State food-control and customs laboratories check long runs of drinks, syrups and water samples for density and turbidity. Today a technician injects each sample by hand and waits. They need a benchtop density meter with a carousel sample changer and a turbidity module, which works through a full magazine unattended and measures both values on the same sample.

The laboratories buy by public tender and keep instruments for ten years or more. Staff must therefore be able to take the changer off for service and go on measuring by hand, and change a magazine without tools. Samples drip, and some are sugary or contain alcohol; no leak may reach mains parts. Opening the guard must stop every drive without relying on software, and fingers must be kept from the moving needle.

About 400 sets are made a year. This is a premium product, but price still counts in the tender. The maker is an instrument firm with machining, sheet-metal, finishing and electronics assembly, and with outside suppliers for castings, mouldings, extrusions, rubber, springs, glass and catalogue parts.

| Need | Target or limit |
|---|---|
| Magazine | 24 vials of 50 mL, 30 mm across, up to 105 mm tall, open or with slit lids |
| Force on the needle at a lid | 40 N |
| Sample used | at most 30 mL |
| End of one measurement to both cells filled again | at most 40 s |
| Density cell temperature | up to 80 °C |
| Cell ports | 6% Luer, ISO 80369-7 |
| Bench space with hoses and leads, without waste bottle | 900 wide x 750 deep x 550 mm high |
| Mass | 42 kg in all, 25 kg for any unit carried alone |
| Supply | 100 to 240 V, IEC 60320 C14 inlet, at most 200 W |
| Safety | IEC 61010-1 and 61010-2-081 |

The designer's answer:

**What the brief asks of each axis**

Twenty-four full vials weigh about 2.4 kg. The needle must take 40 N and travel the depth of a vial. The 900 mm width and the 25 kg limit settle the layout; the leak rule settles where the hoses run.

**Fitting three instruments into 900 mm**

1. *The changer plugs into a bay in the density meter's side.* Its case is 198 deep, but only the 18 mm face stands out. The whole set is then about 790 wide with its hoses. Standing outside, the case would add 180 and make 970.
2. *The turbidity module stands on top, in a rimmed tray.* Beside the meter, its 180 mm width would also break the limit. On top, the stack is 457 high.
3. *Three units part for carrying.* The meter is estimated at 22.5 kg, the changer at 7.5 kg, and the turbidity module with tray at 6.5 kg. Two tapered pins lead the changer onto a floating 15-pole connector, and two M3 screws hold it.

**Turning a magazine that lifts off**

4. *The rim is driven, not the hub.* Only 18.5 mm lies between bench and disc, so a 34 mm motor would not fit under the hub. An eight-pin brass wheel meshes with 48 gaps in the disc (6 to 1), and a 20 to 40 tooth belt doubles that. One vial is half a motor turn.
5. *Torque.* The motor gives 0.19 N m x 12 x 0.85 = 1.9 N m at the carousel. The vials' inertia is 2.4 kg x 0.155² = 0.058 kg m²; reaching 15 degrees/s in 0.1 s takes 0.15 N m. The rest covers friction and the magazine itself.
6. *The magazine sits on a 3.5 mm spigot under a hand knob.* Raised by 4, the disc clears the spigot by 0.5 and the pin wheel by 1, and 105 mm vials pass 1.5 under the stripper fork. The magazine then draws off forward. The carrier below stays in two 6803 bearings.
7. *Two inductive sensors read the disc itself,* one the gaps and one a home pocket, so a slipped belt is noticed.

**Through a slit lid and out again**

8. *A Tr8 x 2 screw lifts the needle.* A belt lift would need a brake; this screw locks itself. At 0.084 N m and about 30% efficiency it gives 2π x 0.084 / 0.002 x 0.3 = 79 N, say 80, at rest; about 65 N is left at full speed.
9. *The needle is a 3 mm tube with a 2 mm bore, 119 free.* It buckles at π² x 193,000 x 3.19 / (4 x 119²) = 107 N, above the drive's 80 N. But on the bevel's point, 1.5 off the axis, 80 N gives about 285 MPa at the brazed root, where soft 316 yields at about 205; the lift's current must be cut to give 60 N, or 125 MPa.
10. *Two 8 mm rods with 45 mm ball bushes carry the offset.* The needle stands 116 from the screw, so 40 N gives 4.6 N m, or 2.3 N m a bush: about 100 N on each half, against a rating of 431 N for both halves together. The 6 mm aluminium mast sees about 46 MPa at the holder's rear screw at 80 N; 6061-T6 yields at 276.
11. *A bent fork of quarter-hard stainless 301 holds the vial down* as the needle leaves it. In 5052 it would yield at about 50 N, and a stalled drive can pull 80 N; in 301 it stands 50 x 515 / 193 = 133 N. At 40 N it springs up by 3 x 70 / 193 = 1.1 mm, against 3 in 5052. The raised tip stops 1 above the fork.

**Moving the sample without wetting the mains**

12. *The pump comes last in the line.* Needle, density cell, turbidity cell, pump, waste: the sample meets no pump before it is measured. A hose pump keeps liquid off moving parts. Three rollers leave 1.6 mm for two 1 mm walls, a 20% squeeze.
13. *Flow.* One turn moves about 0.9 mL, so 110 rpm gives 100 mL/min and 25 mL takes 15 s. The geared motor gives 1.5 N m; the need, estimated at 0.4 N m, is to be tested.
14. *The return line is a steel pipe under the base,* so no sample hose crosses the mains case. Sheet walls close the bay, save for air slots in the right one, small gaps at the floor, 4 mm under the cover's roof and 7 mm between their front edges and the cover, and a dish round the turbidity cell drains into the tray.
15. *Luer adapters are sprung into their tapers* with about 22 N, because PTFE creeps.

**A still, warm density cell**

16. *The glass U-tube is potted into a brass block* above a 2.9 kg steel counter-mass on four rubber mounts. Stop pins end its travel after 0.8.
17. *A Peltier element heats and cools the block.* Four screws on disc springs press 4 x 210 N onto 40 x 40 mm, or 0.5 MPa. A phenolic cap and a foam hood insulate the block; a ducted fan cools the sink.

**Guarding the needle**

18. *A clear PETG guard drops over two 6 mm pins* and lifts off by hand. Its magnets close two reed switches in series. These feed two relays, whose contacts in series alone supply the three motor drivers, so lifting the guard cuts the drives without the controller. A single contact could weld and leave them live. As one weld of the two goes unnoticed, service measures both contacts with the guard off.
19. *Two cut-outs let the vials pass through the guard.* They still stand open.

**Power and leads**

20. One 24 V, 6.5 A supply feeds everything. The bay and the rear socket each have a 3 A fuse. CAN runs with the 24 V. The needle's hose is 310 long and hangs free for the whole stroke.

**Making 400 sets a year**

- Cases, walls and brackets: laser-cut and bent steel, 2 mm, with 3 mm for the meter's base; no tools to pay for.
- Vial rings and flag: laser-cut 5052.
- Fork: laser-cut and bent stainless 301, painted black.
- Disc, arm, module face, lift and pump: milled or turned 6061, which holds bearing seats and dowels.
- Carrier, posts and wheel shaft: stainless 303, for spills.
- Front shells and tray: moulded ABS; cell panel: moulded PP. Their shapes justify moulds.
- Guard: thermoformed PETG, trimmed and routed; cell block: milled brass.
- Hoods: moulded foam; ducts: moulded EPDM; heat sinks: extruded 6063.
- Bought: motors, bearings, belt, rods, bushes, sensors, glass cells, Peltier elements, fans, supply, computer, screen, connectors and hoses.

**Assembly and service**

1. Fit the return pipe, end walls and front shell to the meter's base.
2. Build the density cell on its counter-mass and lower it in; add bay walls, supply, fan and board; close the cover and fit the cell panel.
3. Press the carrier's bearings on, warm the bare arm to 80 °C and drop them in. Fit arm and lift to the chassis.
4. With the front open, fit wheel, belt and bridge, and tension the belt.
5. Fit face, cover, fork, pump, magazine and needle.
6. Slide the changer into the bay; set tray and turbidity module on top; connect leads and hoses; drop the guard on.

For a new pump hose, take guard and magazine off, back the saddle screw out, lift the saddle by 6 and draw it off.

To measure by hand, free the long hose from its clip, unscrew the needle's hose with its cone, pull the pump's hose off the barb in the meter's recess, and move the waste hose from the pump to that barb; then take the changer off. A kit, which isn't in the model yet, must hold the rest: a Luer fitting with an M6 port for the needle's hose, as the cell's own ports lie 8 deep under the lock plate, and a 120 ohm plug for the bay socket, as the data bus loses one of its two end resistors with the changer.

**Check against the brief**

| Target | Verdict |
|---|---|
| 24 vials, 105 tall | Met; 5.5 under the fork in use |
| 40 N at the needle | Met by drive, needle and mast; to be tested with lids, as the fork springs up by about 1.1 mm |
| 30 mL | 25 mL planned; to be tested, as filling is timed |
| 40 s | Met by calculation for thin samples: 5.5 up, 1 index, 5.5 down, 15 fill = 27 s; to be tested with thin syrups and missed with thick ones, which the pump can draw with 1 bar at most: 60% sugar (58 mPa s) in 3 m of 2 mm bore gives 10⁶ x π x 0.001⁴ x 100,000 / (8 x 0.058 x 3) = 0.23 mL/s, or 25 mL in about 110 s |
| 80 °C | To be tested |
| Luer ports | Met: 6% taper, 4.3 at the mouth, 7.5 deep |
| 900 x 750 x 550 | Met: about 790 x 680 x 457 |
| 42 kg, 25 kg a unit | Met by estimate: 36.5 and 22.5 |
| Mains, 200 W | Met: C14 inlet, 100 to 240 V; 6.4 A x 24 V = 154 W, and 170 W with the supply's estimated loss |
| Magazine without tools | Met: guard and knob come off by hand |
| Measuring by hand with the changer off | Not met until the kit is drawn and packed; with it, 25 mL from a syringe flush the 9 mL up to the second cell's outlet, and 120 ohm at each end give the data bus its 60 ohm |
| No leak to the mains | Not met yet: the bay's walls have air slots, small gaps at floor and top and wider ones at the front, and the 5 mm round the density cell's cap is open |
| Guard stops the drives | Circuit does so, even with one relay's contact welded; to be tested |
| Fingers kept from the needle | Not met yet: the open cut-outs are the weak spot and let a hand in |
| IEC 61010 | Not met yet, as a leak can reach the mains and a hand the needle; to be tested once both are mended |
| Ten years of use | Not shown: the wear of pump motor, hoses, belt and relays has to be worked out, and spares secured |
| Price | Not costed; needs suppliers' quotes before the tender |

Other trade-offs:
- The 24 V load peaks at an estimated 6.4 A of 6.5 A. That is too close: one Peltier element (1.6 A) must pause as the pump starts, or a larger supply go in.
- Vials loaded on one side tilt the disc and widen the tooth sensor's 0.7 mm gap, to an estimated 1.4. Of its range of 2, 0.81 x 2 = 1.6 is assured; the tilt is to be measured before release.
- There is no separate stop button; the guard and the mains switch are to serve, if the risk assessment bears that out.

**To do next**

None of this is in the model that follows; 1, 2 and 4 hold up its release until made and tested, and 3 until the buyer agrees to one or the other.

1. Extend the guard round the whole magazine, to below the disc's top and without cut-outs; it needs a larger mould.
2. Close the bay's slots and its gaps at floor, top and front, and the ring round the cell's cap with a soft rubber skirt; work out the changer's cooling and check that the cell still floats.
3. Ask the buyer: may thick syrups take longer than 40 s, or be thinned first?
4. Draw and pack the kit for measuring by hand, cut the lift's current to give 60 N, and ease the 24 V peak as said above.

design.py (build123d, millimetres) builds the pieces and their assembly, and ends with product, the parts list, where each made piece names the folder of its shop programs. Its other words: bodies: what moves as one, the first standing still; joins: how the copies of a body hold; joints: a tree, each at 0 in the pose drawn; after: joints that move first; lifts_off: kept on by its weight, or free to be pulled out; stops: copies that meet at the end of a range; couples: gears, screws, belts and cables; springs: their two ends; cables: drawn only; order: each copy with the way it comes from, and how far; show: about six seconds of the product at work; carries: the load of its use; yearly: how many are made in a year; spec: the ratings, loads, sizes and flows of such a product; drives: what moves each axis; tools: tool points with their payload; unit: two parts of one bought reducer or screw. Part 1 of 5:

FILE: design.py
"""Carousel sample changer in the bay of a density meter, with a turbidity module on top."""
import functools
import math

from build123d import *


# ---------------------------------------------------------------- standards
PITCH = {3: 0.5, 4: 0.7, 5: 0.8, 6: 1, 10: 1.5}
CLEAR = {3: 3.4, 4: 4.5, 5: 5.3}
SINK = {3: 6.8, 4: 9.0}  # countersinks for ISO 10642
CAP_BORE, CAP_BORE_DEEP = 6.5, 3.5  # counterbore for ISO 4762 M3
RELIEF = {3: (2.2, 1), 4: (2.9, 1.5), 5: (3.8, 1.2), 6: (4.6, 1.5), 10: (7.8, 3)}  # undercut behind a thread: diameter, width
CLINCH_HOLE, CLINCH_BODY, STUD_HOLE = {3: 4.2, 4: 5.4}, {3: (6.3, 1.5), 4: (7.9, 2)}, 4  # self-clinching nuts and M4 studs
SHEET, THIN, BASE_T = 2, 1.5, 3
EDGE_BREAK = 0.3  # on the magazine's rims, teeth and vial holes, which the hand meets
NEST = 0.4  # a side, for bends and paint, where one folded piece goes into another
WASHER = {3: (7, 3.2, 0.5), 4: (9, 4.3, 0.8)}  # ISO 7089
B6803, B688 = (17, 26, 5), (8, 16, 5)  # bore, outside, width
CIRCLIP_GROOVES = {15: 14.3, 17: 16.2}  # DIN 471, 1.1 wide
SNAP_RING_WALL, SNAP_RING_GAP = 1.75, 2.4  # the carrier's circlip has no lugs, and so turns clear in the arm's bore
NEMA_SIDE, NEMA_HOLES, NEMA_PILOT = 42.3, 31, 22  # NEMA 17
GEAR_MOTOR_HOLES = 28
FAN_SIDE, FAN_HOLES, FAN_DEEP, FAN_FLANGE = 80, 71.5, 25, 4
M12_HOLE, GROMMET_HOLE = 12.2, 12
SEAT_FIT, JOURNAL_FIT, SLIP_FIT = 0.01, 0.005, 0.01  # bearing seats M7, journals k5; g6 or G7 where a ring slides off
BARB = (1.6, 2.4, 2.95)  # for hoses with a bore of 2 to 2.5: bore, neck, crest
FITTING, FITTING_AF, FITTING_NUT = 5, 8, 2.7  # bulkhead fittings M5, with nuts ISO 4035
UNION_THREAD, UNION_NIPPLE, UNION_GRIP, UNION_NUT = 10, 4, 4.5, (7, 3.2, 9.5)  # the nut squeezes a hose of 3 x 2 onto a plain nipple
LUER_MOUTH, LUER_TAPER, LUER_DEEP = 4.3, 0.06, 7.5  # ISO 80369-7
HOSE_BEND = 25  # the least radius for the PTFE hose of 3 x 2 where it is laid
P_CLIP, P_CLIP_T, P_CLIP_HOLE = (14.5, 10), 1.2, 9.5  # for a line of 3

# ---------------------------------------------------------------- carousel, about its axis
PLACES, VIAL_CIRCLE, VIAL_HOLE = 24, 310, 31.5
VIAL_H = 105  # vials of 30 stand on the disc, open or with slit lids
NEEDLE_ANGLE = 95  # the sampling place, from +x
RING_OD, RING_ID, RING_T = 345, 252, 2
POSTS, POST_CIRCLE, POST_AF, POST_L, POST_THREAD = 8, 284, 6, 60, 8
SPACER_L = 12
DISC_Z, DISC_T, DISC_OD = 18.5, 4, 350
DISC_TOP = DISC_Z + DISC_T
LOW_RING_Z = DISC_TOP + SPACER_L
TOP_RING_Z = LOW_RING_Z + RING_T + POST_L
TEETH, TOOTH_PITCH_R, TOOTH_PLAY = 48, 171, 0.15
TOOTH_FLANK = [(-1.4, 6.5), (2, 7.25), (6, 9.05)]  # from a gap's centre: outward, sideways
HOME_R, HOME_D, HOME_DEEP = 120, 16, 2.5  # home pocket under the disc
HUB_FLANGE_D, HUB_FLANGE_T, HUB_D, HUB_H, HUB_PILOT_D = 51, 6, 30, 27.5, 30
HUB_HOLES, HUB_HOLE_ANGLE = 41, 66
# The magazine sits on a low spigot of the carrier, whose shaft runs in the arm, and the knob reaches through the hub to clamp it there.
# With the knob out, a full magazine is raised by 4 and drawn off forward, under the stripper and the raised needle.
CARRIER_D, CARRIER_H, CARRIER_FLANGE, CARRIER_THREAD = 26, 3.5, (46, 3), 11
CARRIER_SHOULDER, CARRIER_END, MAGAZINE_LIFT = (19.5, 0.5), 2.7, CARRIER_H + 0.5
KNOB_D, KNOB_H = 38, 9.5
KNOB_THREAD, KNOB_STUD, KNOB_STEM = 10, 12, (25, 24)
NEEDLE_X, NEEDLE_Y = (VIAL_CIRCLE / 2 * f(math.radians(NEEDLE_ANGLE)) for f in (math.cos, math.sin))

# ---------------------------------------------------------------- support arm and index drive
ARM_Z, ARM_T, ARM_NOSE_R = 4, 8, 45
ARM_TOP = ARM_Z + ARM_T
ARM_BOSS_D, ARM_BOSS_TOP = 36, DISC_Z - CARRIER_FLANGE[1] - CARRIER_SHOULDER[1]
HUB_BEARING_Z = ARM_BOSS_TOP - 2 * B6803[2]
ARM_OUTLINE = [(45, 0), (45, 105), (96, 165), (96, 226), (84, 226), (84, 254), (-30, 254), (-30, 190), (-45, 170), (-45, 0)]
ARM_WINDOW = (0, 66, 50, 66)  # centre, size
ARM_BOLTS = [(x, y) for x in (-20, 74) for y in (222, 243)]
ARM_FEET = [(-28, -20), (28, -20)]
PAD_D, PAD_PEG, PAD_GAP = 16, 6, 0.3
SENSOR_SIZE, SENSOR_HOLES = (8, 25, 5.5), (-8, 0)
SENSOR_EYE = 8.5
SENSOR_LAND = 0.3  # under the tooth sensor, which keeps the rim in range when a one-sided load lifts it
LEAD_Z, LEAD_CLIPS = 2.5, [(-57, -55, 0), (-34, -14, 0), (-8.5, 100, SHEET)]  # the disc sensors' leads, from the module's datum
PINS, PIN_D, WHEEL_T, WHEEL_HUB_R, WHEEL_NECK, WHEEL_BORE = 8, 13, 5, 20, 7, 9
PIN_R = TOOTH_PITCH_R * PINS / TEETH
WHEEL_ANGLE = NEEDLE_ANGLE - 2.5 * 360 / TEETH
WHEEL_X, WHEEL_Y = ((TOOTH_PITCH_R + PIN_R) * f(math.radians(WHEEL_ANGLE)) for f in (math.cos, math.sin))
WHEEL_Z = DISC_TOP - 1 - WHEEL_T  # the vials overhang the tooth gaps, and pass 1 above the pins
SHAFT_Z, SHAFT_L, SHAFT_COLLAR_D, SHAFT_FLAT = ARM_TOP - B688[2], 39, 10.5, (24, 30)
BRIDGE_OUTLINE = [(-45.5, -12), (-24, -12), (-18, -18), (45.5, -18), (45.5, 15.5), (-45.5, 15.5)]
BRIDGE_H, BRIDGE_TUNNEL, BRIDGE_TUNNEL_H, BRIDGE_ROOM_D, BRIDGE_ROOM_H = 36.5, 73, 13, 30, 29
BRIDGE_BOLTS, BRIDGE_DOWELS = [(-41, 8), (41, 8)], [(-41, -4), (41, -4)]
PULLEY_Z, BELT_SPAN, BELT_W = WHEEL_Z + WHEEL_T, 69.7, 6  # GT2 belt of 200 on 20 and 40 teeth
SMALL_TEETH, LARGE_TEETH = 20, 40

# ---------------------------------------------------------------- module, from the middle of its face's lower front edge
MODULE_AT = Vector(27, 210, ARM_TOP)
FACE_W, FACE_H, FACE_D, FACE_T, FACE_TOP_RIM = 148, 211, 18, 4, 5
FACE_BOLTS = [(-70, 33.5), (70, 33.5)]
FACE_PAD_X, FACE_PAD_Z = (62, 73), (5, 40)  # pads behind these screws reach past the cover to the host's base
FACE_SIDE_BOLTS, FACE_SIDE_Y = (42, 180), 11
GUARD_PIN, GUARD_PIN_SEAT, GUARD_PINS = (6, 60), (5.97, 15), [(-67, 8), (67, 8)]  # the guard's seat drops over two long pins, which keep it upright
# Two reed switches in series lie under the face's top. Each magnet stands over one end of its reed, where the field runs along it
GUARD_SWITCH, GUARD_SWITCHES, MAGNET, MAGNET_ASIDE = (23, 6, 4), [(-20, 8), (20, 8)], (6, 3), 7
MAGNETS = [(x + math.copysign(MAGNET_ASIDE, x), y) for x, y in GUARD_SWITCHES]
HOSE_CLIP = (2, 118)  # y, z: it takes the pull of the long hose to the turbidity module
WHEEL_NOTCH, LEAD_NOTCH = (-13, 54, 24), (-40, -28, 11)  # x from, x to, height
GUIDE_AT, GUIDE_D, GUIDE_L, GUIDE_STUD, GUIDE_GROOVE = (-28, 165), 10, 9, 4.5, (2, 6)
CASE_W, CASE_D, CASE_H, CASE_LOW_WALL = 120, 198, 203, 52
CASE_TOP_BOLTS = [(-30, 187), (30, 187)]
INDEX_X, INDEX_Y, INDEX_Z = WHEEL_X - MODULE_AT.X, WHEEL_Y + BELT_SPAN - MODULE_AT.Y, 35
BRACKET_W, BRACKET_BOLTS, BRACKET_BOLT_Z = 48, (-14, 14), 20
CHANGER_BOARD, CHANGER_BOARD_Z, BOARD_T, BOARD_EDGE = (100, 110), 130, 1.6, 5
CHANGER_PLUGS = {"bus": (0, -47), "index": (25, -47), "lift": (-25, -47), "pump": (43, -14), "low": (-43, -18), "tooth": (-43, -2), "home": (-43, 14), "high": (-43, 30),
                 "guard": (-22, 48)}
BAY_PLUG_Z, BAY_PLUG_HOLES, BAY_PLUG_CUT = 45, 33.3, (28.8, 11.4)  # D-sub DA-15, IEC 60807-3
BAY_PIN_X, BAY_PIN_D, BAY_PIN_L, BAY_PIN_TIP, BAY_PIN_THREAD = 40, 8, 26, (1.5, 8), 8  # they gather 3 a side before the shells meet
# needle lift
LIFT_DOWN, LIFT_UP = 44, 66
LIFT_X, LIFT_Y, ROD_SPAN, ROD_D, ROD_SEAT = -35, 60, 56, 8, 6
BLOCK_W, BLOCK_L, BLOCK_T, FOOT_Z = 46, 76, 8, 28
HEAD_Z = CASE_H - BLOCK_T
HEAD_TOP_BOLTS = [(14, -15), (14, 15)]
CARRIAGE_W, CARRIAGE_H, NOSE_W, NOSE_L = 28, 32.7, 10, 16
BUSH_D, BUSH_L, BUSH_RINGS, BUFFER = 15, 45, 35, (16, 7.8, 2)  # long linear ball bush; its circlips hold the carriage between them
BUSH_Z = FOOT_Z + BLOCK_T + BUFFER[2] + LIFT_DOWN
CARRIAGE_Z = BUSH_Z + (BUSH_L - CARRIAGE_H) / 2
NUT_HOLES, NUT_POCKET, NUT_POCKET_DEEP = 16, 23, 8
MAST_BOLT_Y, FLAG_BOLT_Y = -47.5, 17
MAST_BOLT_Z, MAST_DOWEL_Z = ([CARRIAGE_H / 2 + k * z for k in (-1, 1)] for z in (5.5, 12.5))  # the dowels set the needle's place and direction
DOWEL, DOWEL_SEAT, DOWEL_SLIP = (3, 10), 2.97, 3.02
FLAG_L, FLAG_H, FLAG_BOLT_Z = 43, 24, (CARRIAGE_H / 2 - 6, CARRIAGE_H / 2 + 6)
BARRIER_Y, BARRIER_HOLES = 119, 19
BARRIER_Z = [BUSH_Z + BUSH_L / 2 + z for z in (-LIFT_DOWN - 8, LIFT_UP + 8)]
MAST_T, MAST_ARM_H, MAST_Z = 6, 33, 88
MAST_X = round(NEEDLE_X - MODULE_AT.X, 1)
MAST_OUTLINE = [(17.5, 0), (17.5, MAST_ARM_H), (-8, MAST_ARM_H), (-8, 89), (-50, 89), (-50, 81), (-22, 81), (-22, 9), (-6, 0)]
SLOT_W = 8
HOLDER_W, HOLDER_H, HOLDER_FRONT, HOLDER_BACK, HOLDER_BOLTS = 16, 11, 8, 24, (10.5, 18.5)
HOLDER_Z = MODULE_AT.Z + MAST_Z + MAST_OUTLINE[3][1]
CONE_D, CONE_TIP_D, CONE_H, CONE_SHANK, CONE_SOCKET_D, CONE_SOCKET = 10, 5, 34, 6, 3.05, 8
CONE_COLLAR, NEEDLE_HEAD_H, CONE_GAP, CONE_BORE = 3, 13, 1, 3.1  # the cone's top is the nut that clamps the hose
PORT, PORT_FLOOR, PORT_THREAD, HOSE_FLANGE = 6, 2.5, 8.5, (4.8, 1.5)  # flat-bottom port M6 for a flanged hose of 3 x 2
NEEDLE_D, NEEDLE_BORE, NEEDLE_L, NEEDLE_BEVEL = 3, 2, 127, 45
# A black fork over the sampling place keeps a lidded vial down as the needle leaves it
STRIPPER_Z, STRIPPER_X, STRIPPER_H, STRIPPER_SLOT = DISC_TOP + VIAL_H + MAGAZINE_LIFT + 1.5 - MODULE_AT.Z, (-70, -46), 30, 7
STRIPPER_HEAD = [(STRIPPER_X[0], -30), (STRIPPER_X[0], -48), (-54, -66), (-28, -66), (-28, -46), (STRIPPER_X[1], -30)]
STRIPPER_BOLTS = [(-54, STRIPPER_Z + z) for z in (11, 24)]
# pump, about its axis, z out of the face
PUMP_AT = (28, 98)
PUMP_PLATE_T, PUMP_DEEP, PUMP_W, PUMP_LOW, PUMP_HIGH = 6, 24, 92, 32, 52
TRACK_R, HOSE_OD, HOSE_ID, HOSE_Z = 35, 4.5, 2.5, 18
HOSE_R = TRACK_R - HOSE_OD / 2
CLIP_W, CLIP_H, CLIP_SLOT, HOSE_LEG = 14, 8, 4, 38
SEAT_IN, SEAT_OUT, SADDLE_TOP = (36.5, 5), (46, 11), 40  # the sloping seats that centre the saddle
LUG_W, LUG_T = 20, 6
SADDLE_LIFT, TRACK_LEAD_IN = PUMP_HIGH - LUG_T - SADDLE_TOP, 1.5  # raised by 6, the saddle slides in over the unsqueezed hose
ROTOR_D, ROTOR_Z, ROTOR_T, ROTOR_CORE_D, ROTOR_H, FRONT_DISC_T = 62, 6.5, 4.5, 28, 18.5, 5
ROLLERS, ROLLER_D, ROLLER_L, ROLLER_PIN, ROLLER_R = 3, 16, 13.6, (4, 20), 25.4  # the gap of 1.6 squeezes the hose's two walls by 20%
ROLLER_RIM_D, ROLLER_RIM = 18.4, 2  # two rims keep the hose on the roller
ROTOR_BORE, ROTOR_SET_Z, ROLLER_BORE, PIN_SEAT = (8, 10.5), 7, 4.1, 3.97
THUMB_D, THUMB_H, THUMB_L, THUMB_Z = 15, 9, 15, 17
THUMB_SEAT = 2  # the screw's tip enters the saddle, which then can't slide off

# ---------------------------------------------------------------- guard, from its back edge above the carousel's axis
GUARD_T, GUARD_DEEP, GUARD_TOP, GUARD_LOW, GUARD_RIGHT = 2.5, 119, 364, 35, 112
GUARD_ARC_AT, GUARD_ARC_R, GUARD_CORNER, GUARD_EDGE = (372, 31), 537, 10, 6
GUARD_DRAFT, GUARD_TOP_DRAFT, GUARD_SWEEP_X, GUARD_SWEEP_R = 2.5, 1, -25, 240
GUARD_CUTS = [[(-145, 20), (-135, 99), (-128, 133), (-85, 133), (-85, 105), (-64.5, 105), (-64.5, 20)],
              [(77, 20), (77, 105), (95.5, 105), (95.5, 133), (125, 133), (125, 20)]]
GUARD_CUT_R, GUARD_CUT_DEEP, GUARD_BOLT_Y = 5.5, 51, -8
GUARD_TOP_BOLTS, GUARD_RIGHT_BOLTS, GUARD_LEFT_BOLTS = (-13, 68), (248, 325), (22, 34.5)  # x; z; degrees on the arc
GUARD_WASHER = (6, 3.1, 0.8)  # rubber, takes up the formed wall's scatter
FRAME_TAB_W, FRAME_TAB_L, FRAME_LOW, FRAME_STEP_X = 16, 14, 209, -102
# A bar behind the frame stands on the module's face; guard, frame and bar lift off as one, past the tray's edge
GUARD_SEAT, GUARD_SEAT_BORE, GUARD_SEAT_WEB, GUARD_SEAT_POCKET = (FACE_W, 12, 50), (6.2, 46), 4, 12
GUARD_STUDS = [(x, z) for x in (-54, 54) for z in (10, 40)]

# ---------------------------------------------------------------- density meter, from the middle of its underside
HOST_AT = Vector(3, 393, 9)
HOST_L, HOST_W, HOST_H, HOST_SEAM, HOST_LIP = 358, 330, 221, 39, 59
HOST_SIDE = HOST_W / 2 - SHEET - NEST
HOST_IN = HOST_SIDE - BASE_T
HOST_BOLTS, HOST_BOLT_Z = (-167, 145), 50
HOST_FEET = [(x, y) for x in (-155, 155) for y in (-147, 147)]
WALL_FOOT, WALL_BOLTS = 18, (-120, 0, 120)
BAY_X, BAY_W, BAY_H, BAY_NOTCH_Y = MODULE_AT.X - HOST_AT.X, 126, 211, -135
BAY_LEFT, BAY_RIGHT, BAY_FRONT, BAY_REAR, BAY_WALL_H = BAY_X - BAY_W / 2, BAY_X + BAY_W / 2, 4 - HOST_IN, 23, 215
BAY_WALL_BOLTS = [(BAY_LEFT - 11, -130), (BAY_LEFT - 11, -10), (-20, BAY_REAR + 11), (70, BAY_REAR + 11)]
BAY_SIDE_BOLTS, BAY_SIDE_FOOT_END, BAY_CORNER_BOLT = [(BAY_RIGHT + 11, y) for y in (-130, -50)], -40, (BAY_RIGHT - 9, 190)  # it shuts the bay off from the mains
FUSES_AT, FUSE_BLOCK, FUSE_HOLES, FUSE_TERMINALS = (4, 165), (34, 16, 24), 13, (8.5, 6)
CELL_X, CELL_Z, CELL_PORT = -122, 112, 8
PANEL_Z, PANEL_W, PANEL_END_W, PANEL_H, PANEL_ARCH, PANEL_PROUD, PANEL_T = 99.5, 77, 64, 105, 3, 6, 2.5
POCKET_W, POCKET_H, POCKET_Z, POCKET_DEEP = 50, 76, 102, 22
PANEL_BOLTS, AIR_PORT = [(-19.5, 20.5), (19.5, -20.5)], (0, -36)
PANEL_WINDOW, PANEL_BRACKET_H, PANEL_BRACKET_BOLTS = 46, 60, [(-133, CELL_Z + z) for z in (-14, 14)]  # 5 clear of the cell's cap, which moves 4.2 at most
RECESS, RECESS_Z = [(-23.5, 14), (-32, 36), (32, 36), (23.5, 14)], 23
RECESS_LOW = 12  # its bowed lower edge keeps two thicknesses from the bend, and its rim is cut square
CELL_Y = -HOST_W / 2 - PANEL_PROUD + POCKET_DEEP + PANEL_T
CELL_BLOCK, CELL_FLANGE, CELL_BORE = (44, 96, 50), (64, 8), 25
# The ports of both glass cells stand out of the metal under an insulating cap. The U-tube's root is potted into its block, and so is one with
# the counter-mass; an O-ring dams the resin, and the far end slides in another as the brass grows
CELL_OUT, CELL_RING, CELL_RING_SEAT, CEMENT_L = 14, (24, 2), (27.8, 2.6), 27  # the rings are squeezed by 25%
CELL_L, GLASS_D = CELL_OUT + CELL_BLOCK[1], CELL_BORE - 0.2
CELL_CAP_SIDE, CELL_CAP_T, CELL_CAP_D, CELL_CAP_H, CELL_CAP_PORT, CELL_CAP_BOLTS = 44, 4, 36, 22, 7.5, [(16, 16), (-16, -16)]
# A plate on the cap traps both Luer adapters, and a spring on each presses it into its taper with 22 N, however the PTFE creeps.
LOCK_PLATE, LOCK_BOLTS = (39, 11), [(-15, 0), (15, 0)]
ADAPTER_COLLAR, ADAPTER_COLLAR_Z, ADAPTER_NECK, ADAPTER_L = 7, (0.5, 2), 5, 13
SPRING_D, SPRING_WIRE, SPRING_FREE, SPRING_L = 7, 0.8, 10.5, CELL_CAP_H - CELL_OUT - ADAPTER_COLLAR_Z[1]
JACKET_T, JACKET_H, JACKET_DRAFT, CELL_JACKET, OPTICS_JACKET = 7, 59, 1, (67, 99), 88.5  # foam hoods, inside at the rim
NOTCH_DRAFT, NOTCH_REACH = 3, 100  # the mould's halves shut on each other along the flanks of the hoods' notches
MOUNT_D, MOUNT_H, MOUNT_PLATE, MOUNT_STUD, MOUNT_THREAD = 15, 15, 1.5, 10, 4  # cell and counter-mass, 5 kg, float on four at about 30 Hz
MASS, MASS_Z, MASS_Y, MASS_BOLTS = (100, 150, 25), BASE_T + MOUNT_H, -56, (30, 65)
# Four pins under the counter-mass pass through the base and end in washers: after 0.8, any way, they take a knock in place of the cell
STOPS, STOP_GAP = [(x, k * y) for x, y in ((-30, 48), (43, 38)) for k in (-1, 1)], 0.8
STOP_PLACES = [(CELL_X + x, MASS_Y + y) for x, y in STOPS]
STOP_AF, STOP_NECK, STOP_STUD, STOP_THREAD, STOP_WASHER = 12, 7, 8, 9, (12, 4.3, 1)
SINK_L, SINK_W, SINK_BODY, SINK_H, SINK_TOP, SINK_FOOT, SINK_FINS, FIN_T = 100, 100, 74, 40, 12, 4, 13, 2
SINK_Y, SINK_BOLTS, CLAMP_HOLES, CLAMP_THREAD, PELTIER = -70, (43, 35), 27, 7.5, (40, 4)
SPRING_STACK = (8, 4.2, 1.8)  # four disc springs in series, pressed from 2.4: 4 x 210 N, or 0.5 MPa on the Peltier element
# A fan draws 20 m3/h through each heat sink, for about 0.45 K/W. Its duct stands 1 clear of the fins
FAN_RISE, DUCT_L, DUCT_T, DUCT_NOZZLE, DUCT_SILL = 43, 37, 2, (72, 27), 4
CELL_FAN, STAND_Y = (CELL_X, MASS_Z + MASS[2] + FAN_RISE), SINK_Y + SINK_L / 2 + 1 + DUCT_L + FAN_DEEP
STAND_SIDE, STAND_LEG, STAND_BOLTS = 84, (CELL_X - 38, CELL_X - 6), [(CELL_X + x, STAND_Y - 9) for x in (-31, -13)]
SUPPLY_AT, SUPPLY_HOLES = (-76, 94), (58.5, 38.5)
COMPUTER_AT, COMPUTER_HOLES, COMPUTER_POST = (135, 43), (20, 66), 20
COMPUTER_PORTS = [(-56, 31, 13), (-22, 31, 13), (6, 16, 14), (26, 15, 16), (45, 15, 16)]  # RS-232, VGA, Ethernet, 4 USB
CELL_BOARD, HOST_BOARD_AT, HAZE_BOARD_AT = (90, 80), (50, 100), (-85, -20)
CELL_PLUGS = {"bus": (-38, 12), "bus on": (-38, -12), "Peltier": (-26, -33), "fan": (-14, -33), "air": (-2, -33), "laser": (10, -33), "cell": (38, -14),
              "diode 1": (0, 33), "diode 2": (12, 33), "diode 3": (24, 33)}
PELTIER_PIN = 2  # from the middle of its plug, JST VH
AIR_PUMP_AT, AIR_PUMP_HOLES = (-87, 32.5), 28
BASE_EARTHS, WALL_EARTH, COVER_EARTH = [(130, 135), (145, 150), (90, 150)], (100, 160), (120, 170)  # earth studs
INLET_AT, INLET_CUT = (135, 110), (27.5, 47.5)  # IEC 60320 C14 with switch and fuse
PIPE_D, PIPE_BORE, PIPE_BEND, PIPE_SOCKET, PIPE_HEX, PIPE_BARB_THREAD = 3, 2, 7.5, (3.05, 4), 5, 5
PIPE_DOWN_Y, PIPE_LOW, PIPE_UP_Y, PIPE_SLOT, PIPE_SLOT_Y = -143.5, -4.5, 173.5, (30.5, 10.5), -135
PIPE_BRACKET_W, PIPE_BRACKET_Z, PIPE_BRACKET_END, PIPE_BRACKET_BOLTS = 42, (13, 34), 181, [(CELL_X + x, 27) for x in (-14, 14)]
HOST_SOCKET, HOST_FAN = (7, 116), (-100, 85)
COWL_W, COWL_DEEP, COWL_Z, COWL_SLOPE, COWL_EAR, COWL_BOLTS = 96, 23, (42, 127), 23, 15, (-30, 30)
# front shells: half width, height, crease, arc centre x z, arc radius, chin x z, fall of the top, rise of the bottom, the sides' step at rim and nose
HOST_SHELL = dict(half=HOST_W / 2, high=HOST_H, crease=42, centre=(104, 49), radius=214, chin=(-87, 9), fall=3, rise=5, ledge=(1.5, 2))
SHELL_T, SHELL_DRAFT, SHELL_BOW_R, SHELL_TUCK, SHELL_EDGE = 3, 1, 1400, 4, 4
SHELL_STEP = (6, 3)  # under the crease the chin is set back so far, over this height
SHELL_COVE, SHELL_BLEND, SHELL_INNER_LEDGE = SHELL_T / 2, 2, 1  # inside: radius round the front, radius of the corners that run into it, least step
BOSS_D, INSERT_D, INSERT_L, SHELL_POSTS = 7.6, 4, 4, (80, 30)
HOST_BOSSES = [(y, z, post) for y in (-148, 148) for z, post in zip((55, 193), SHELL_POSTS)]
LEDGE_HALF, LEDGE_DEEP, LEDGE_H, LEDGE_BOLTS = 130, 18, 24, [(y, 15) for y in (-100, 0, 100)]  # it takes the weight of a lift by the shell's chin
SCREEN_LEAD = (90, 140)
SCREEN_AT, SCREEN_TILT, SCREEN_BAY, SCREEN_GLASS, SCREEN_BODY = (-63.5, 132), 26, 256, (243, 190, 3), (227, 176, 10)  # 10.4 inch, active area 211 x 158
TRAY_PAD = (20, 1)  # rubber, under each foot of the turbidity module
TRAY_AT = Vector(9.5, HOST_AT.Y, HOST_AT.Z + HOST_H + TRAY_PAD[1])
TRAY, TRAY_T, TRAY_R, TRAY_DRAFT = (389, 336, 18.5), 3, 7, 1.5
TRAY_COVE = TRAY_T / 2  # between floor and rim
TRAY_LUG_X, TRAY_LUG_H, TRAY_LUG_Y, TRAY_LUG_L = 176, 14, (-153, 0, 153), (13.5, 8.5)
TRAY_LUG_T, TRAY_LUG_W, TRAY_LUG_LEAN, LUG_PAD = 2.2, 14, 0.3, (12, 12, 3)

# ---------------------------------------------------------------- turbidity module, from the middle of its underside
HAZE_FOOT_H = 20
HAZE_AT = Vector(37, HOST_AT.Y, TRAY_AT.Z + TRAY_T + HAZE_FOOT_H)
HAZE_L, HAZE_W, HAZE_H, HAZE_LIP = 290, 180, 203, 17
HAZE_BOLTS = (-120, 120)
HAZE_SEAM = {-1: 0, 1: 55}  # where the cover ends; the far side is short, so that it clears the punch
HAZE_FEET = [(x, y) for x in (-127, 127) for y in (-73, 73)]
HAZE_SHELL = dict(half=HAZE_W / 2, high=HAZE_H, crease=38, centre=(127, 44), radius=221, chin=(-71, 3), fall=8, rise=2.5, ledge=(0.5, 2.5))
HAZE_BOSSES = [(y, z, post) for y in (-68, 68) for z, post in zip((55, 183), SHELL_POSTS)]
HAZE_SOCKETS, HAZE_FAN = [(-52, 88.5), (-52, 63.5)], (0, SHEET + FAN_RISE)
HAZE_UNIONS = [(102, 36), (78, 36)]  # the sample's inlet and outlet, on the far side
DISH_D, DISH_H, DISH_T, DRAIN_ANGLE, DRAIN_R = 56, 10, 3, 150, 70  # a dish round the cuvette's cap drains a leak through the floor into the tray
OPTICS_X = HAZE_L / 2 - SHEET - FAN_DEEP - DUCT_L - 1 - SINK_L / 2
OPTICS_D, OPTICS_H, OPTICS_BORE_DEEP, OPTICS_BEAM_Z, OPTICS_PORT = 86, 48, 40, 24, 8
CHAMBER_D, CHAMBER_H, CHAMBER_CONE = 11, 18, 4  # the cuvette's 2 mL fill from below and leave at the top
DIODE_ANGLES, PROBE_AT, PROBE_DEEP, CUT_OUT_Y = (0, 25, 90), (0, 33), 16, -33

X, Y, Z = Vector(1, 0, 0), Vector(0, 1, 0), Vector(0, 0, 1)
ON_BASE = (Align.CENTER, Align.CENTER, Align.MIN)
HANGING = (Align.CENTER, Align.CENTER, Align.MAX)
CUT = Mode.SUBTRACT


# ================================================================ features
def tan(degrees):
    return math.tan(math.radians(degrees))


def polar(radius, degrees):
    return radius * math.cos(math.radians(degrees)), radius * math.sin(math.radians(degrees))


def ring_of(diameter, count, start=0):
    return [polar(diameter / 2, start + k * 360 / count) for k in range(count)]


def corners(a, b, about=(0, 0)):
    return [(about[0] + i * a, about[1] + j * b) for i in (-1, 1) for j in (-1, 1)]


def on_x(x, points):
    return [(x, y, z) for y, z in points]


def on_y(y, points):
    return [(x, y, z) for x, z in points]


def on_z(z, points):
    return [(x, y, z) for x, y in points]


def facing(point, way):
    return Plane(origin=point, z_dir=way).location


def section_y(y):
    """The sketch plane x, z at that y; it is extruded with dir=Y."""
    return Plane.XZ.offset(-y)


def outline(points, mode=Mode.ADD):
    turn = sum(a[0] * b[1] - a[1] * b[0] for a, b in zip(points, points[1:] + points[:1]))
    return Polygon(*(points if turn > 0 else points[::-1]), align=None, mode=mode)


def slab(x, y, z, mode=Mode.ADD):
    with Locations((min(x), min(y), min(z))):
        Box(abs(x[1] - x[0]), abs(y[1] - y[0]), abs(z[1] - z[0]), align=Align.MIN, mode=mode)


def rod(diameter, low, high, mode=Mode.ADD):
    with Locations((0, 0, low)):
        Cylinder(diameter / 2, high - low, align=ON_BASE, mode=mode)


def drilled(points, way, diameter, depth):
    """Holes that enter at the points, from the side that way points to."""
    with Locations(*[facing(p, way) for p in points]):
        Cylinder(diameter / 2, depth, align=HANGING, mode=CUT)


def tapped(points, way, size, depth):
    """Blind threads, with the tap drill three pitches deeper."""
    drilled(points, way, size, depth)
    drilled(points, way, size - PITCH[size], depth + 3 * PITCH[size])


def countersunk(points, way, size, depth):
    drilled(points, way, CLEAR[size], depth)
    with Locations(*[facing(p, way) for p in points]):
        Cone(CLEAR[size] / 2, SINK[size] / 2, (SINK[size] - CLEAR[size]) / 2, align=HANGING, mode=CUT)


def counterbored(points, way, depth):
    drilled(points, way, CLEAR[3], depth)
    drilled(points, way, CAP_BORE, CAP_BORE_DEEP)


def lead_in(points, way, diameter, size=0.3):
    with Locations(*[facing(p, way) for p in points]):
        Cone(diameter / 2, diameter / 2 + size, size, align=HANGING, mode=CUT)


def turned(profile, mode=Mode.ADD):
    """Revolves a half section of (radius, z) about z."""
    with BuildSketch(Plane.XZ) as half:
        outline(profile)
    revolve(half.sketch, Axis.Z, mode=mode)


def stud(d, long):
    neck, wide = RELIEF[d]
    return [(0, -long), (d / 2 - 0.4, -long), (d / 2, 0.4 - long), (d / 2, -wide), (neck / 2, -wide), (neck / 2, 0)]


def barb(root, way):
    """Half section of a hose barb, from its root to its tip."""
    bore, neck, crest = (d / 2 for d in BARB)
    return [(neck, root), (neck, root + 2 * way), (crest, root + 2 * way), (neck - 0.15, root + 5 * way), (bore, root + 5 * way)]


def nipple(root, way):
    """Half section of a union's nipple, from its root to its tip."""
    bore, neck, tip = BARB[0] / 2, BARB[1] / 2, root + UNION_NIPPLE * way
    return [(neck, root), (neck, tip - 0.5 * way), (neck - 0.15, tip), (bore, tip)]


def hexagon(across, low, high, mode=Mode.ADD):
    with BuildSketch(Plane.XY.offset(low)) as section:
        RegularPolygon(across / 2, 6, major_radius=False)
    extrude(section.sketch, amount=high - low, mode=mode)


def sheet_section(path, t):
    """A folded section: the metal lies left of the path, and inside radii are one thickness."""
    points = [Vector(*p) for p in path]
    lefts = [Z.cross((b - a).normalized()) for a, b in zip(points, points[1:])]
    mitres = [lefts[0], *[(a + b) / (1 + a.dot(b)) for a, b in zip(lefts, lefts[1:])], lefts[-1]]
    others = [p + m * t for p, m in zip(points, mitres)]
    with BuildSketch() as section:
        outline([(p.X, p.Y) for p in points + others[::-1]])
        for k, (a, b) in enumerate(zip(lefts, lefts[1:]), 1):
            outer, inner = (points[k], others[k]) if a.cross(b).Z > 0 else (others[k], points[k])
            fillet(section.vertices().sort_by_distance(outer)[0], 2 * t)
            fillet(section.vertices().sort_by_distance(inner)[0], t)
    return section.sketch


def folded(axis, span, path, t):
    """Sheet folded about lines along the axis; the path is in (y, z), (x, z) or (x, y)."""
    plane, way = {"x": (Plane.YZ.offset(span[0]), X), "y": (section_y(span[0]), Y), "z": (Plane.XY.offset(span[0]), Z)}[axis]
    extrude(plane * sheet_section(path, t), amount=span[1] - span[0], dir=way)


def vents(plane, t, rows, length, pitch=8, width=4):
    with BuildSketch(plane) as slots:
        with GridLocations(0, pitch, 1, rows):
            SlotOverall(length, width)
    extrude(slots.sketch, amount=-t, mode=CUT)


def board_holes(size):
    return corners(size[0] / 2 - BOARD_EDGE, size[1] / 2 - BOARD_EDGE)


def shifted(points, by):
    return [(a + by[0], b + by[1]) for a, b in points]


# ================================================================ carousel
POST_HOLES = ring_of(POST_CIRCLE, POSTS, NEEDLE_ANGLE + 180 / POSTS)
HUB_BOLTS = ring_of(HUB_HOLES, 4, HUB_HOLE_ANGLE)


def vial_ring_blank():
    with BuildPart() as ring:
        with BuildSketch():
            Circle(RING_OD / 2)
            Circle(RING_ID / 2, mode=CUT)
            with PolarLocations(VIAL_CIRCLE / 2, PLACES, NEEDLE_ANGLE):
                Circle(VIAL_HOLE / 2, mode=CUT)
            with Locations(*POST_HOLES):
                Circle(CLEAR[3] / 2, mode=CUT)
        extrude(amount=RING_T)
    return ring.part


def make_vial_ring():
    blank = vial_ring_blank()
    with BuildPart() as ring:
        add(blank)
        chamfer(ring.edges().filter_by(GeomType.CIRCLE).filter_by(lambda e: e.radius > CLEAR[3]), EDGE_BREAK)
    return ring.part


def tooth_gap():
    """One gap about the centre of a seated pin; x points outward."""
    root, waist, tip = TOOTH_FLANK
    below = lambda p: (p[0], -p[1])
    with BuildSketch() as gap:
        with BuildLine():
            ThreePointArc(below(root), (-PIN_D / 2 - TOOTH_PLAY, 0), root)
            ThreePointArc(root, waist, tip)
            Line(tip, below(tip))
            ThreePointArc(below(tip), below(waist), below(root))
        make_face()
    return gap.sketch


def make_toothed_disc():
    gap = tooth_gap()
    with BuildPart() as disc:
        with BuildSketch():
            Circle(DISC_OD / 2)
            with PolarLocations(TOOTH_PITCH_R, TEETH, WHEEL_ANGLE):
                add(gap, mode=CUT)
            Circle(HUB_PILOT_D / 2, mode=CUT)
        extrude(amount=DISC_T)
        chamfer([edge for face in disc.faces().filter_by(Plane.XY) for edge in face.outer_wire().edges()], EDGE_BREAK)
        countersunk(on_z(0, POST_HOLES + HUB_BOLTS), -Z, 3, DISC_T)
        drilled(on_z(0, [polar(HOME_R, NEEDLE_ANGLE)]), -Z, HOME_D, HOME_DEEP)
    return disc.part


def make_post():
    with BuildPart() as post:
        with BuildSketch():
            RegularPolygon(POST_AF / 2, 6, major_radius=False)
        extrude(amount=POST_L)
        tapped([(0, 0, 0)], -Z, 3, POST_THREAD)
        tapped([(0, 0, POST_L)], Z, 3, POST_THREAD)
    return post.part


def make_hub():
    low, pilot, bore = 0.3 - DISC_T, HUB_PILOT_D / 2 - 0.025, CARRIER_D / 2
    with BuildPart() as hub:
        turned([(bore + 0.6, low), (pilot - 0.4, low), (pilot, low + 0.4), (pilot, 0), (HUB_FLANGE_D / 2, 0),
                (HUB_FLANGE_D / 2, HUB_FLANGE_T - 0.5), (HUB_FLANGE_D / 2 - 0.5, HUB_FLANGE_T), (HUB_D / 2, HUB_FLANGE_T), (HUB_D / 2, HUB_H),
                (bore, HUB_H), (bore, low + 0.6)])
        drilled(on_z(0, HUB_BOLTS), -Z, 3, HUB_FLANGE_T)
    return hub.part


CIRCLIP_Z, CIRCLIP_GROOVE = HUB_BEARING_Z - 1.1, CIRCLIP_GROOVES[B6803[0]]


def make_carrier():
    """The disc lies on z = 0. The journal is pressed into both bearings, so that the magazine doesn't rock."""
    r, journal, shoulder, (flange, thick) = CARRIER_D / 2 - 0.03, (B6803[0] + JOURNAL_FIT) / 2, CARRIER_SHOULDER[0] / 2, CARRIER_FLANGE
    seat, groove, end = ARM_BOSS_TOP - DISC_Z, CIRCLIP_Z - DISC_Z, HUB_BEARING_Z - CARRIER_END - DISC_Z
    with BuildPart() as carrier:
        turned([(0, end), (journal - 0.4, end), (journal, end + 0.4),
                (journal, groove), (CIRCLIP_GROOVE / 2, groove), (CIRCLIP_GROOVE / 2, groove + 1.1), (journal, groove + 1.1),  # DIN 471 groove
                (journal, seat), (shoulder, seat), (shoulder, -thick), (flange / 2, -thick), (flange / 2, 0), (r, 0), (r, CARRIER_H - 0.8),
                (r - 0.8, CARRIER_H), (0, CARRIER_H)])
        tapped([(0, 0, CARRIER_H)], Z, KNOB_THREAD, CARRIER_THREAD)
        lead_in([(0, 0, CARRIER_H)], Z, KNOB_THREAD)
    return carrier.part


def make_knob():
    r, stem, low = KNOB_D / 2, KNOB_STEM[0] / 2, -KNOB_STEM[1]
    with BuildPart() as knob:
        turned([*shifted(stud(KNOB_THREAD, KNOB_STUD), (0, low)), (stem - 1, low), (stem, low + 1), (stem, 0),
                (r - 0.5, 0), (r, 0.5), (r, KNOB_H - 0.8), (r - 0.8, KNOB_H), (0, KNOB_H)])
    return knob.part


# ================================================================ support arm and index drive
SENSOR_PLACES = [Rot(0, 0, angle - 90) * Pos(0, radius - SENSOR_EYE, 0)
                 for angle, radius in ((NEEDLE_ANGLE - 360 / TEETH, TOOTH_PITCH_R), (NEEDLE_ANGLE, HOME_R))]
SENSOR_BOLTS = [tuple((place * Pos(0, y, 0)).position)[:2] for place in SENSOR_PLACES for y in SENSOR_HOLES]
WHEEL_AT, SEAT_688, BRIDGE_SEAT = (WHEEL_X, WHEEL_Y), B688[1] - SEAT_FIT, B688[1] + SLIP_FIT
SEAT_6803 = B6803[1] - SEAT_FIT


def make_support_arm():
    with BuildPart() as arm:
        with BuildSketch() as plan:
            outline(ARM_OUTLINE)
            fillet(plan.vertices().filter_by(lambda v: v.Y > 1), 5.5)
            Circle(ARM_NOSE_R)
            with Locations(ARM_WINDOW[:2]):
                RectangleRounded(*ARM_WINDOW[2:], 12, mode=CUT)
        extrude(amount=ARM_T)
        rod(ARM_BOSS_D, ARM_T, ARM_BOSS_TOP - ARM_Z)
        with Locations(Pos(0, 0, ARM_T) * SENSOR_PLACES[0]):
            Box(*SENSOR_SIZE[:2], SENSOR_LAND, align=ON_BASE)
        for at, diameter, deep, shoulder in (((0, 0, ARM_BOSS_TOP - ARM_Z), SEAT_6803, 2 * B6803[2], B6803[1] - 2), ((*WHEEL_AT, ARM_T), SEAT_688, B688[2], B688[1] - 4)):
            drilled([at], Z, diameter, deep)
            lead_in([at], Z, diameter)
            drilled([at], Z, shoulder, at[2])
        drilled(on_z(ARM_T, [(NEEDLE_X, NEEDLE_Y)]), Z, PAD_PEG, ARM_T)
        drilled(on_z(ARM_T, shifted(BRIDGE_DOWELS, WHEEL_AT)), Z, DOWEL_SEAT, ARM_T)
        drilled(on_z(ARM_T, ARM_BOLTS), Z, 4, ARM_T)
        countersunk(on_z(0, shifted(BRIDGE_BOLTS, WHEEL_AT)), -Z, 4, ARM_T)
        countersunk(on_z(0, SENSOR_BOLTS), -Z, 3, ARM_T + SENSOR_LAND)
    return arm.part


def make_glide_pad():
    high, peg = DISC_Z - ARM_TOP - PAD_GAP, PAD_PEG / 2 + 0.03
    with BuildPart() as pad:
        turned([(0, -6), (peg - 0.4, -6), (peg, -5.3), (peg, 0), (PAD_D / 2, 0), (PAD_D / 2, high - 1), (PAD_D / 2 - 2, high), (0, high)])
    return pad.part


def make_pin_wheel():
    with BuildPart() as wheel:
        with BuildSketch() as star:
            Circle(WHEEL_HUB_R)
            with PolarLocations(PIN_R, PINS):
                Circle(PIN_D / 2)
                Rectangle(PIN_D, WHEEL_NECK, align=(Align.MAX, Align.CENTER))
            offset(amount=3.2)
            offset(amount=-3.2)
            Circle(WHEEL_BORE / 2, mode=CUT)
        extrude(amount=WHEEL_T)
        lead_in([(0, 0, 0)], -Z, WHEEL_BORE)
    return wheel.part


def make_wheel_shaft():
    r, seat, collar = (B688[0] + JOURNAL_FIT) / 2, WHEEL_BORE / 2 + 0.025, SHAFT_COLLAR_D / 2
    low, high = WHEEL_Z - SHAFT_Z, PULLEY_Z - SHAFT_Z - 0.2
    with BuildPart() as shaft:
        turned([(0, 0), (r - 0.4, 0), (r, 0.4), (r, B688[2]), (collar, B688[2]), (collar, low), (seat, low), (seat, high - 0.5), (seat - 0.2, high),
                (r, high), (r, SHAFT_L - 0.4), (r - 0.4, SHAFT_L), (0, SHAFT_L)])
        slab((r - 0.5, r + 1), (-r, r), SHAFT_FLAT, CUT)  # for the pulley's set screw
    return shaft.part


def make_drive_bridge():
    with BuildPart() as bridge:
        with BuildSketch() as plan:
            outline(BRIDGE_OUTLINE)
            fillet(plan.vertices().filter_by(lambda v: v.X != BRIDGE_OUTLINE[1][0]), 2)
            fillet(plan.vertices().sort_by_distance(BRIDGE_OUTLINE[1])[0], 8.5)
        extrude(amount=BRIDGE_H)
        slab((-BRIDGE_TUNNEL / 2, BRIDGE_TUNNEL / 2), (-30, 30), (0, BRIDGE_TUNNEL_H), CUT)
        with BuildSketch():
            Circle(BRIDGE_ROOM_D / 2)
            Rectangle(BRIDGE_ROOM_D, 30, align=(Align.CENTER, Align.MIN))
        extrude(amount=BRIDGE_ROOM_H, mode=CUT)
        drilled([(0, 0, BRIDGE_ROOM_H)], -Z, BRIDGE_SEAT, B688[2])  # the bridge lifts off its bearing for a change of belt
        lead_in([(0, 0, BRIDGE_ROOM_H)], -Z, BRIDGE_SEAT)
        drilled([(0, 0, BRIDGE_ROOM_H)], -Z, B688[1] - 4, B688[2] + 0.8)
        tapped(on_z(0, BRIDGE_BOLTS), -Z, 4, 10)
        drilled(on_z(0, BRIDGE_DOWELS), -Z, DOWEL_SLIP, 6)
    return bridge.part


INDEX_BOLTS = corners(NEMA_HOLES / 2, NEMA_HOLES / 2)
BRACKET_WALL = CASE_W / 2 - SHEET - INDEX_X

def make_motor_bracket():
    """About the motor's axis, with its seat on z = 0."""
    with BuildPart() as bracket:
        folded("y", (-BRACKET_W / 2, BRACKET_W / 2), [(BRACKET_WALL, -23), (BRACKET_WALL, 0), (-BRACKET_W / 2, 0)], SHEET)
        drilled([(0, 0, 0)], Z, NEMA_PILOT + 0.3, SHEET)
        drilled(on_z(0, INDEX_BOLTS), Z, CLEAR[3], SHEET)
        drilled(on_x(BRACKET_WALL, [(y, BRACKET_BOLT_Z - INDEX_Z) for y in BRACKET_BOLTS]), X, CLINCH_HOLE[4], SHEET)
    return bracket.part


# ================================================================ module
ROD_Y = (-ROD_SPAN / 2, ROD_SPAN / 2)
PUMP_BOLTS = ring_of(GEAR_MOTOR_HOLES, 4, 45)
BLOCK_BOLTS = [(LIFT_Y + y, z + BLOCK_T / 2) for y in ROD_Y for z in (FOOT_Z, HEAD_Z)]
BARRIER_BOLTS = [(BARRIER_Y, z + k * BARRIER_HOLES / 2) for z in BARRIER_Z for k in (-1, 1)]
CHANGER_BOARD_BOLTS = shifted(board_holes(CHANGER_BOARD), (0, CHANGER_BOARD_Z))
BAY_PLUG_BOLTS = [(k * BAY_PLUG_HOLES / 2, BAY_PLUG_Z) for k in (-1, 1)]
COVER_BOLTS = shifted(HEAD_TOP_BOLTS, (LIFT_X, LIFT_Y)) + CASE_TOP_BOLTS
FLOOR_BOLTS = shifted(ARM_BOLTS, (-MODULE_AT.X, -MODULE_AT.Y))
STANDOFF_HOLE = CLINCH_HOLE[3]
BAY_PINS = [(k * BAY_PIN_X, BAY_PLUG_Z) for k in (-1, 1)]
HOSE_CLIP_BOLT = (HOSE_CLIP[0] + P_CLIP_HOLE, HOSE_CLIP[1])


def bay_plug_opening(y, at):
    """The D-sub's cut-out, which runs on into the places of its two screws; y is the sheet's far face."""
    with BuildSketch(section_y(y)) as opening:
        with Locations(at):
            RectangleRounded(*BAY_PLUG_CUT, 0.5)
            SlotCenterToCenter(BAY_PLUG_HOLES, 3.2)
    extrude(opening.sketch, amount=SHEET, dir=-Y, mode=CUT)


def make_module_face():
    with BuildPart() as face:
        with BuildSketch(section_y(0)):
            RectangleRounded(FACE_W, FACE_H, 3, align=(Align.CENTER, Align.MIN))
        extrude(amount=FACE_D, dir=Y)
        with BuildSketch(section_y(FACE_T)):
            RectangleRounded(CASE_W + 2 * NEST, 2 * (FACE_H - FACE_TOP_RIM), 5.5)
        extrude(amount=FACE_D, dir=Y, mode=CUT)
        with BuildSketch(section_y(0)):
            for left, right, high in (WHEEL_NOTCH, LEAD_NOTCH):
                with Locations(((left + right) / 2, 0)):
                    RectangleRounded(right - left, 2 * high, 3.5)
            with Locations((MAST_X, MAST_Z + (MAST_ARM_H + LIFT_UP - LIFT_DOWN) / 2)):
                SlotOverall(MAST_ARM_H + LIFT_UP + LIFT_DOWN + SLOT_W, SLOT_W, rotation=90)
        extrude(amount=FACE_T, dir=Y, mode=CUT)
        for side in (-1, 1):
            slab([side * x for x in FACE_PAD_X], (FACE_D, FACE_D + SHEET + NEST), FACE_PAD_Z)
        drilled(on_y(0, [PUMP_AT]), -Y, NEMA_PILOT + 0.1, FACE_T)
        drilled(on_y(0, shifted(PUMP_BOLTS, PUMP_AT) + FACE_BOLTS), -Y, CLEAR[3], FACE_D + SHEET + NEST)
        drilled(on_y(0, [GUIDE_AT, *STRIPPER_BOLTS]), -Y, 3, FACE_T)
        drilled(on_z(FACE_H, GUARD_PINS), Z, *GUARD_PIN_SEAT)
        tapped(on_x(FACE_W / 2, [HOSE_CLIP_BOLT]), X, 4, 9)
        for side in (-1, 1):
            countersunk(on_x(side * FACE_W / 2, [(FACE_SIDE_Y, z) for z in FACE_SIDE_BOLTS]), X * side, 3, (FACE_W - CASE_W) / 2)
    return face.part


def make_module_chassis():
    half, flat = CASE_W / 2, CASE_W / 2 - 2 * SHEET - 1
    with BuildPart() as chassis:
        folded("y", (FACE_T, CASE_D - 2 * SHEET - 1), [(-half, CASE_H), (-half, 0), (half, 0), (half, CASE_LOW_WALL)], SHEET)
        folded("x", (-flat, flat), [(FACE_T, 0), (CASE_D, 0), (CASE_D, CASE_H), (CASE_D - 18, CASE_H)], SHEET)
        slab((-half, half), (0, FACE_D + 1), (CASE_H - 4, CASE_H), CUT)
        drilled(on_z(0, FLOOR_BOLTS), -Z, CLEAR[4], SHEET)
        drilled(on_x(-half, BLOCK_BOLTS), -X, CLEAR[4], SHEET)
        drilled(on_x(-half, BARRIER_BOLTS), -X, CLEAR[3], SHEET)
        drilled(on_x(-half, [(FACE_SIDE_Y, z) for z in FACE_SIDE_BOLTS]), -X, CLINCH_HOLE[3], SHEET)
        drilled([(half, FACE_SIDE_Y, FACE_SIDE_BOLTS[0])], X, CLINCH_HOLE[3], SHEET)
        with BuildSketch(Plane.YZ.offset(half)):  # slots tension the belt
            with Locations(*[(INDEX_Y + y, BRACKET_BOLT_Z) for y in BRACKET_BOLTS]):
                SlotOverall(CLEAR[4] + 4, CLEAR[4])
        extrude(amount=-SHEET, mode=CUT)
        drilled(on_y(CASE_D, CHANGER_BOARD_BOLTS), Y, STANDOFF_HOLE, SHEET)
        bay_plug_opening(CASE_D, (0, BAY_PLUG_Z))
        with BuildSketch(section_y(CASE_D)):  # the guide pins set the side, the host's floor the height
            with Locations(*BAY_PINS):
                SlotOverall(BAY_PIN_D + 1.4, BAY_PIN_D + 0.3, rotation=90)
        extrude(amount=SHEET, dir=-Y, mode=CUT)
        drilled(on_z(CASE_H, CASE_TOP_BOLTS), Z, CLINCH_HOLE[3], SHEET)
    return chassis.part


def make_module_cover():
    half, top = CASE_W / 2, CASE_H + SHEET
    with BuildPart() as cover:
        folded("y", (FACE_D + 1, CASE_D), [(half, CASE_LOW_WALL + 0.5), (half, top), (-half, top)], SHEET)
        slab((half - SHEET, half), (FACE_T, FACE_D + 1), (CASE_LOW_WALL + 0.5, CASE_H - 6))
        drilled(on_z(top, COVER_BOLTS), Z, CLEAR[3], SHEET)
        drilled([(half, FACE_SIDE_Y, FACE_SIDE_BOLTS[1])], X, CLINCH_HOLE[3], SHEET)
        for y in (70, 140):
            vents(Plane(origin=(half, y, 130), x_dir=Y, z_dir=X), SHEET, 8, 50, pitch=12)
    return cover.part


def end_block(rods_from):
    """What both ends of the lift share: the outline, the rods' seats and the threads for the wall."""
    with BuildSketch() as plan:
        RectangleRounded(BLOCK_W, BLOCK_L, 3)
    extrude(plan.sketch, amount=BLOCK_T)
    seats = on_z(BLOCK_T if rods_from.Z > 0 else 0, [(0, y) for y in ROD_Y])
    drilled(seats, rods_from, ROD_D, ROD_SEAT)
    lead_in(seats, rods_from, ROD_D)
    tapped(on_x(-BLOCK_W / 2, [(y, BLOCK_T / 2) for y in ROD_Y]), -X, 4, 8)


def make_lift_foot():
    with BuildPart() as foot:
        end_block(Z)
        drilled([(0, 0, BLOCK_T)], Z, NEMA_PILOT + 0.1, BLOCK_T)
        counterbored(on_z(BLOCK_T, INDEX_BOLTS), Z, BLOCK_T)
    return foot.part


def make_lift_head():
    with BuildPart() as head:
        end_block(-Z)
        drilled([(0, 0, 0)], -Z, SEAT_688, B688[2])
        lead_in([(0, 0, 0)], -Z, SEAT_688)
        drilled([(0, 0, 0)], -Z, B688[1] - 4, BLOCK_T)
        drilled(on_z(0, HEAD_TOP_BOLTS), -Z, 3, BLOCK_T)
    return head.part


NOSE_X = MAST_X + MAST_T / 2 - LIFT_X
NUT_BOLTS = ring_of(NUT_HOLES, 4)
MAST_BOLTS, MAST_DOWELS = ([(MAST_BOLT_Y, z) for z in heights] for heights in (MAST_BOLT_Z, MAST_DOWEL_Z))
ON_MAST = (LIFT_Y, CARRIAGE_Z - MAST_Z)


def make_carriage():
    seat = CARRIAGE_H - NUT_POCKET_DEEP
    with BuildPart() as carriage:
        with BuildSketch() as plan:
            Rectangle(CARRIAGE_W, BLOCK_L)
            with Locations((NOSE_X, -BLOCK_L / 2)):
                Rectangle(NOSE_W, NOSE_L, align=(Align.MIN, Align.MAX))
            fillet(plan.vertices().filter_by(lambda v: v.Y > -BLOCK_L / 2 - 1 and abs(v.X) < CARRIAGE_W / 2), 4.2)
            fillet(plan.vertices().filter_by(lambda v: abs(v.X) == CARRIAGE_W / 2), 2)
        extrude(amount=CARRIAGE_H)
        bores = [(0, y) for y in ROD_Y]
        drilled(on_z(0, bores), -Z, BUSH_D, CARRIAGE_H)
        lead_in(on_z(CARRIAGE_H, bores), Z, BUSH_D)
        lead_in(on_z(0, bores), -Z, BUSH_D)
        drilled([(0, 0, CARRIAGE_H)], Z, NUT_POCKET, NUT_POCKET_DEEP)
        drilled([(0, 0, seat)], Z, 10.4, seat)
        tapped(on_z(seat, NUT_BOLTS), Z, 3, 6)
        drilled(on_x(NOSE_X, MAST_BOLTS), -X, 4, NOSE_W)
        drilled(on_x(NOSE_X, MAST_DOWELS), -X, DOWEL_SEAT, DOWEL[1] / 2)
        tapped(on_x(-CARRIAGE_W / 2, [(FLAG_BOLT_Y, z) for z in FLAG_BOLT_Z]), -X, 3, 6)
    return carriage.part


def make_flag():
    with BuildPart() as flag:
        with BuildSketch():
            with Locations((FLAG_L / 2 - 6, 0)):
                RectangleRounded(FLAG_L, FLAG_H, 2)
            with Locations(*[(0, z - CARRIAGE_H / 2) for z in FLAG_BOLT_Z]):
                Circle(CLEAR[3] / 2, mode=CUT)
        extrude(amount=THIN)
    return flag.part


def make_mast():
    with BuildPart() as mast:
        with BuildSketch(Plane.YZ) as side:
            outline(MAST_OUTLINE)
            fillet([v for v in side.vertices() if (v.X, v.Y) in (MAST_OUTLINE[2], MAST_OUTLINE[3], *MAST_OUTLINE[6:])], 4.5)
        extrude(amount=MAST_T / 2, both=True)
        drilled(on_x(MAST_T / 2, shifted(MAST_BOLTS, ON_MAST)), X, CLEAR[4], MAST_T)
        drilled(on_x(MAST_T / 2, shifted(MAST_DOWELS, ON_MAST)), X, DOWEL_SLIP, MAST_T)
        lead_in(on_x(MAST_T / 2, shifted(MAST_DOWELS, ON_MAST)), X, DOWEL_SLIP)
        drilled(on_z(MAST_OUTLINE[3][1], [(0, NEEDLE_Y + y - MODULE_AT.Y) for y in HOLDER_BOLTS]), Z, 3, MAST_OUTLINE[4][1] - MAST_OUTLINE[5][1])
    return mast.part


def make_needle_holder():
    with BuildPart() as holder:
        with BuildSketch():
            with Locations((0, (HOLDER_BACK - HOLDER_FRONT) / 2)):
                RectangleRounded(HOLDER_W, HOLDER_BACK + HOLDER_FRONT, 2)
        extrude(amount=HOLDER_H)
        drilled([(0, 0, HOLDER_H)], Z, CONE_SHANK, HOLDER_H)
        lead_in([(0, 0, HOLDER_H)], Z, CONE_SHANK)
        counterbored(on_z(HOLDER_H, [(0, y) for y in HOLDER_BOLTS]), Z, HOLDER_H)
        drilled([(-HOLDER_W / 2, 0, HOLDER_H / 2)], -X, 3, HOLDER_W / 2)
    return holder.part


def on_cone(z):
    return (CONE_D + (CONE_TIP_D - CONE_D) * (z - CONE_COLLAR) / (CONE_H - CONE_COLLAR)) / 2, z


def make_needle_head():
    shank, socket, bore = CONE_SHANK / 2 - 0.02, CONE_SOCKET_D / 2, NEEDLE_BORE / 2
    with BuildPart() as head:
        turned([(socket, -HOLDER_H), (shank - 0.3, -HOLDER_H), (shank, 0.3 - HOLDER_H), (shank, 0), (CONE_D / 2, 0), on_cone(CONE_COLLAR), on_cone(NEEDLE_HEAD_H),
                (bore, NEEDLE_HEAD_H), (bore, CONE_SOCKET - HOLDER_H), (socket, CONE_SOCKET - HOLDER_H)])
        drilled([(0, 0, NEEDLE_HEAD_H)], Z, PORT, PORT_THREAD)
        drilled([(0, 0, NEEDLE_HEAD_H)], Z, PORT - PITCH[PORT], NEEDLE_HEAD_H - PORT_FLOOR)
    return head.part


CONE_TIP_Z, CONE_SHOULDER = PORT_FLOOR + HOSE_FLANGE[1], NEEDLE_HEAD_H + CONE_GAP
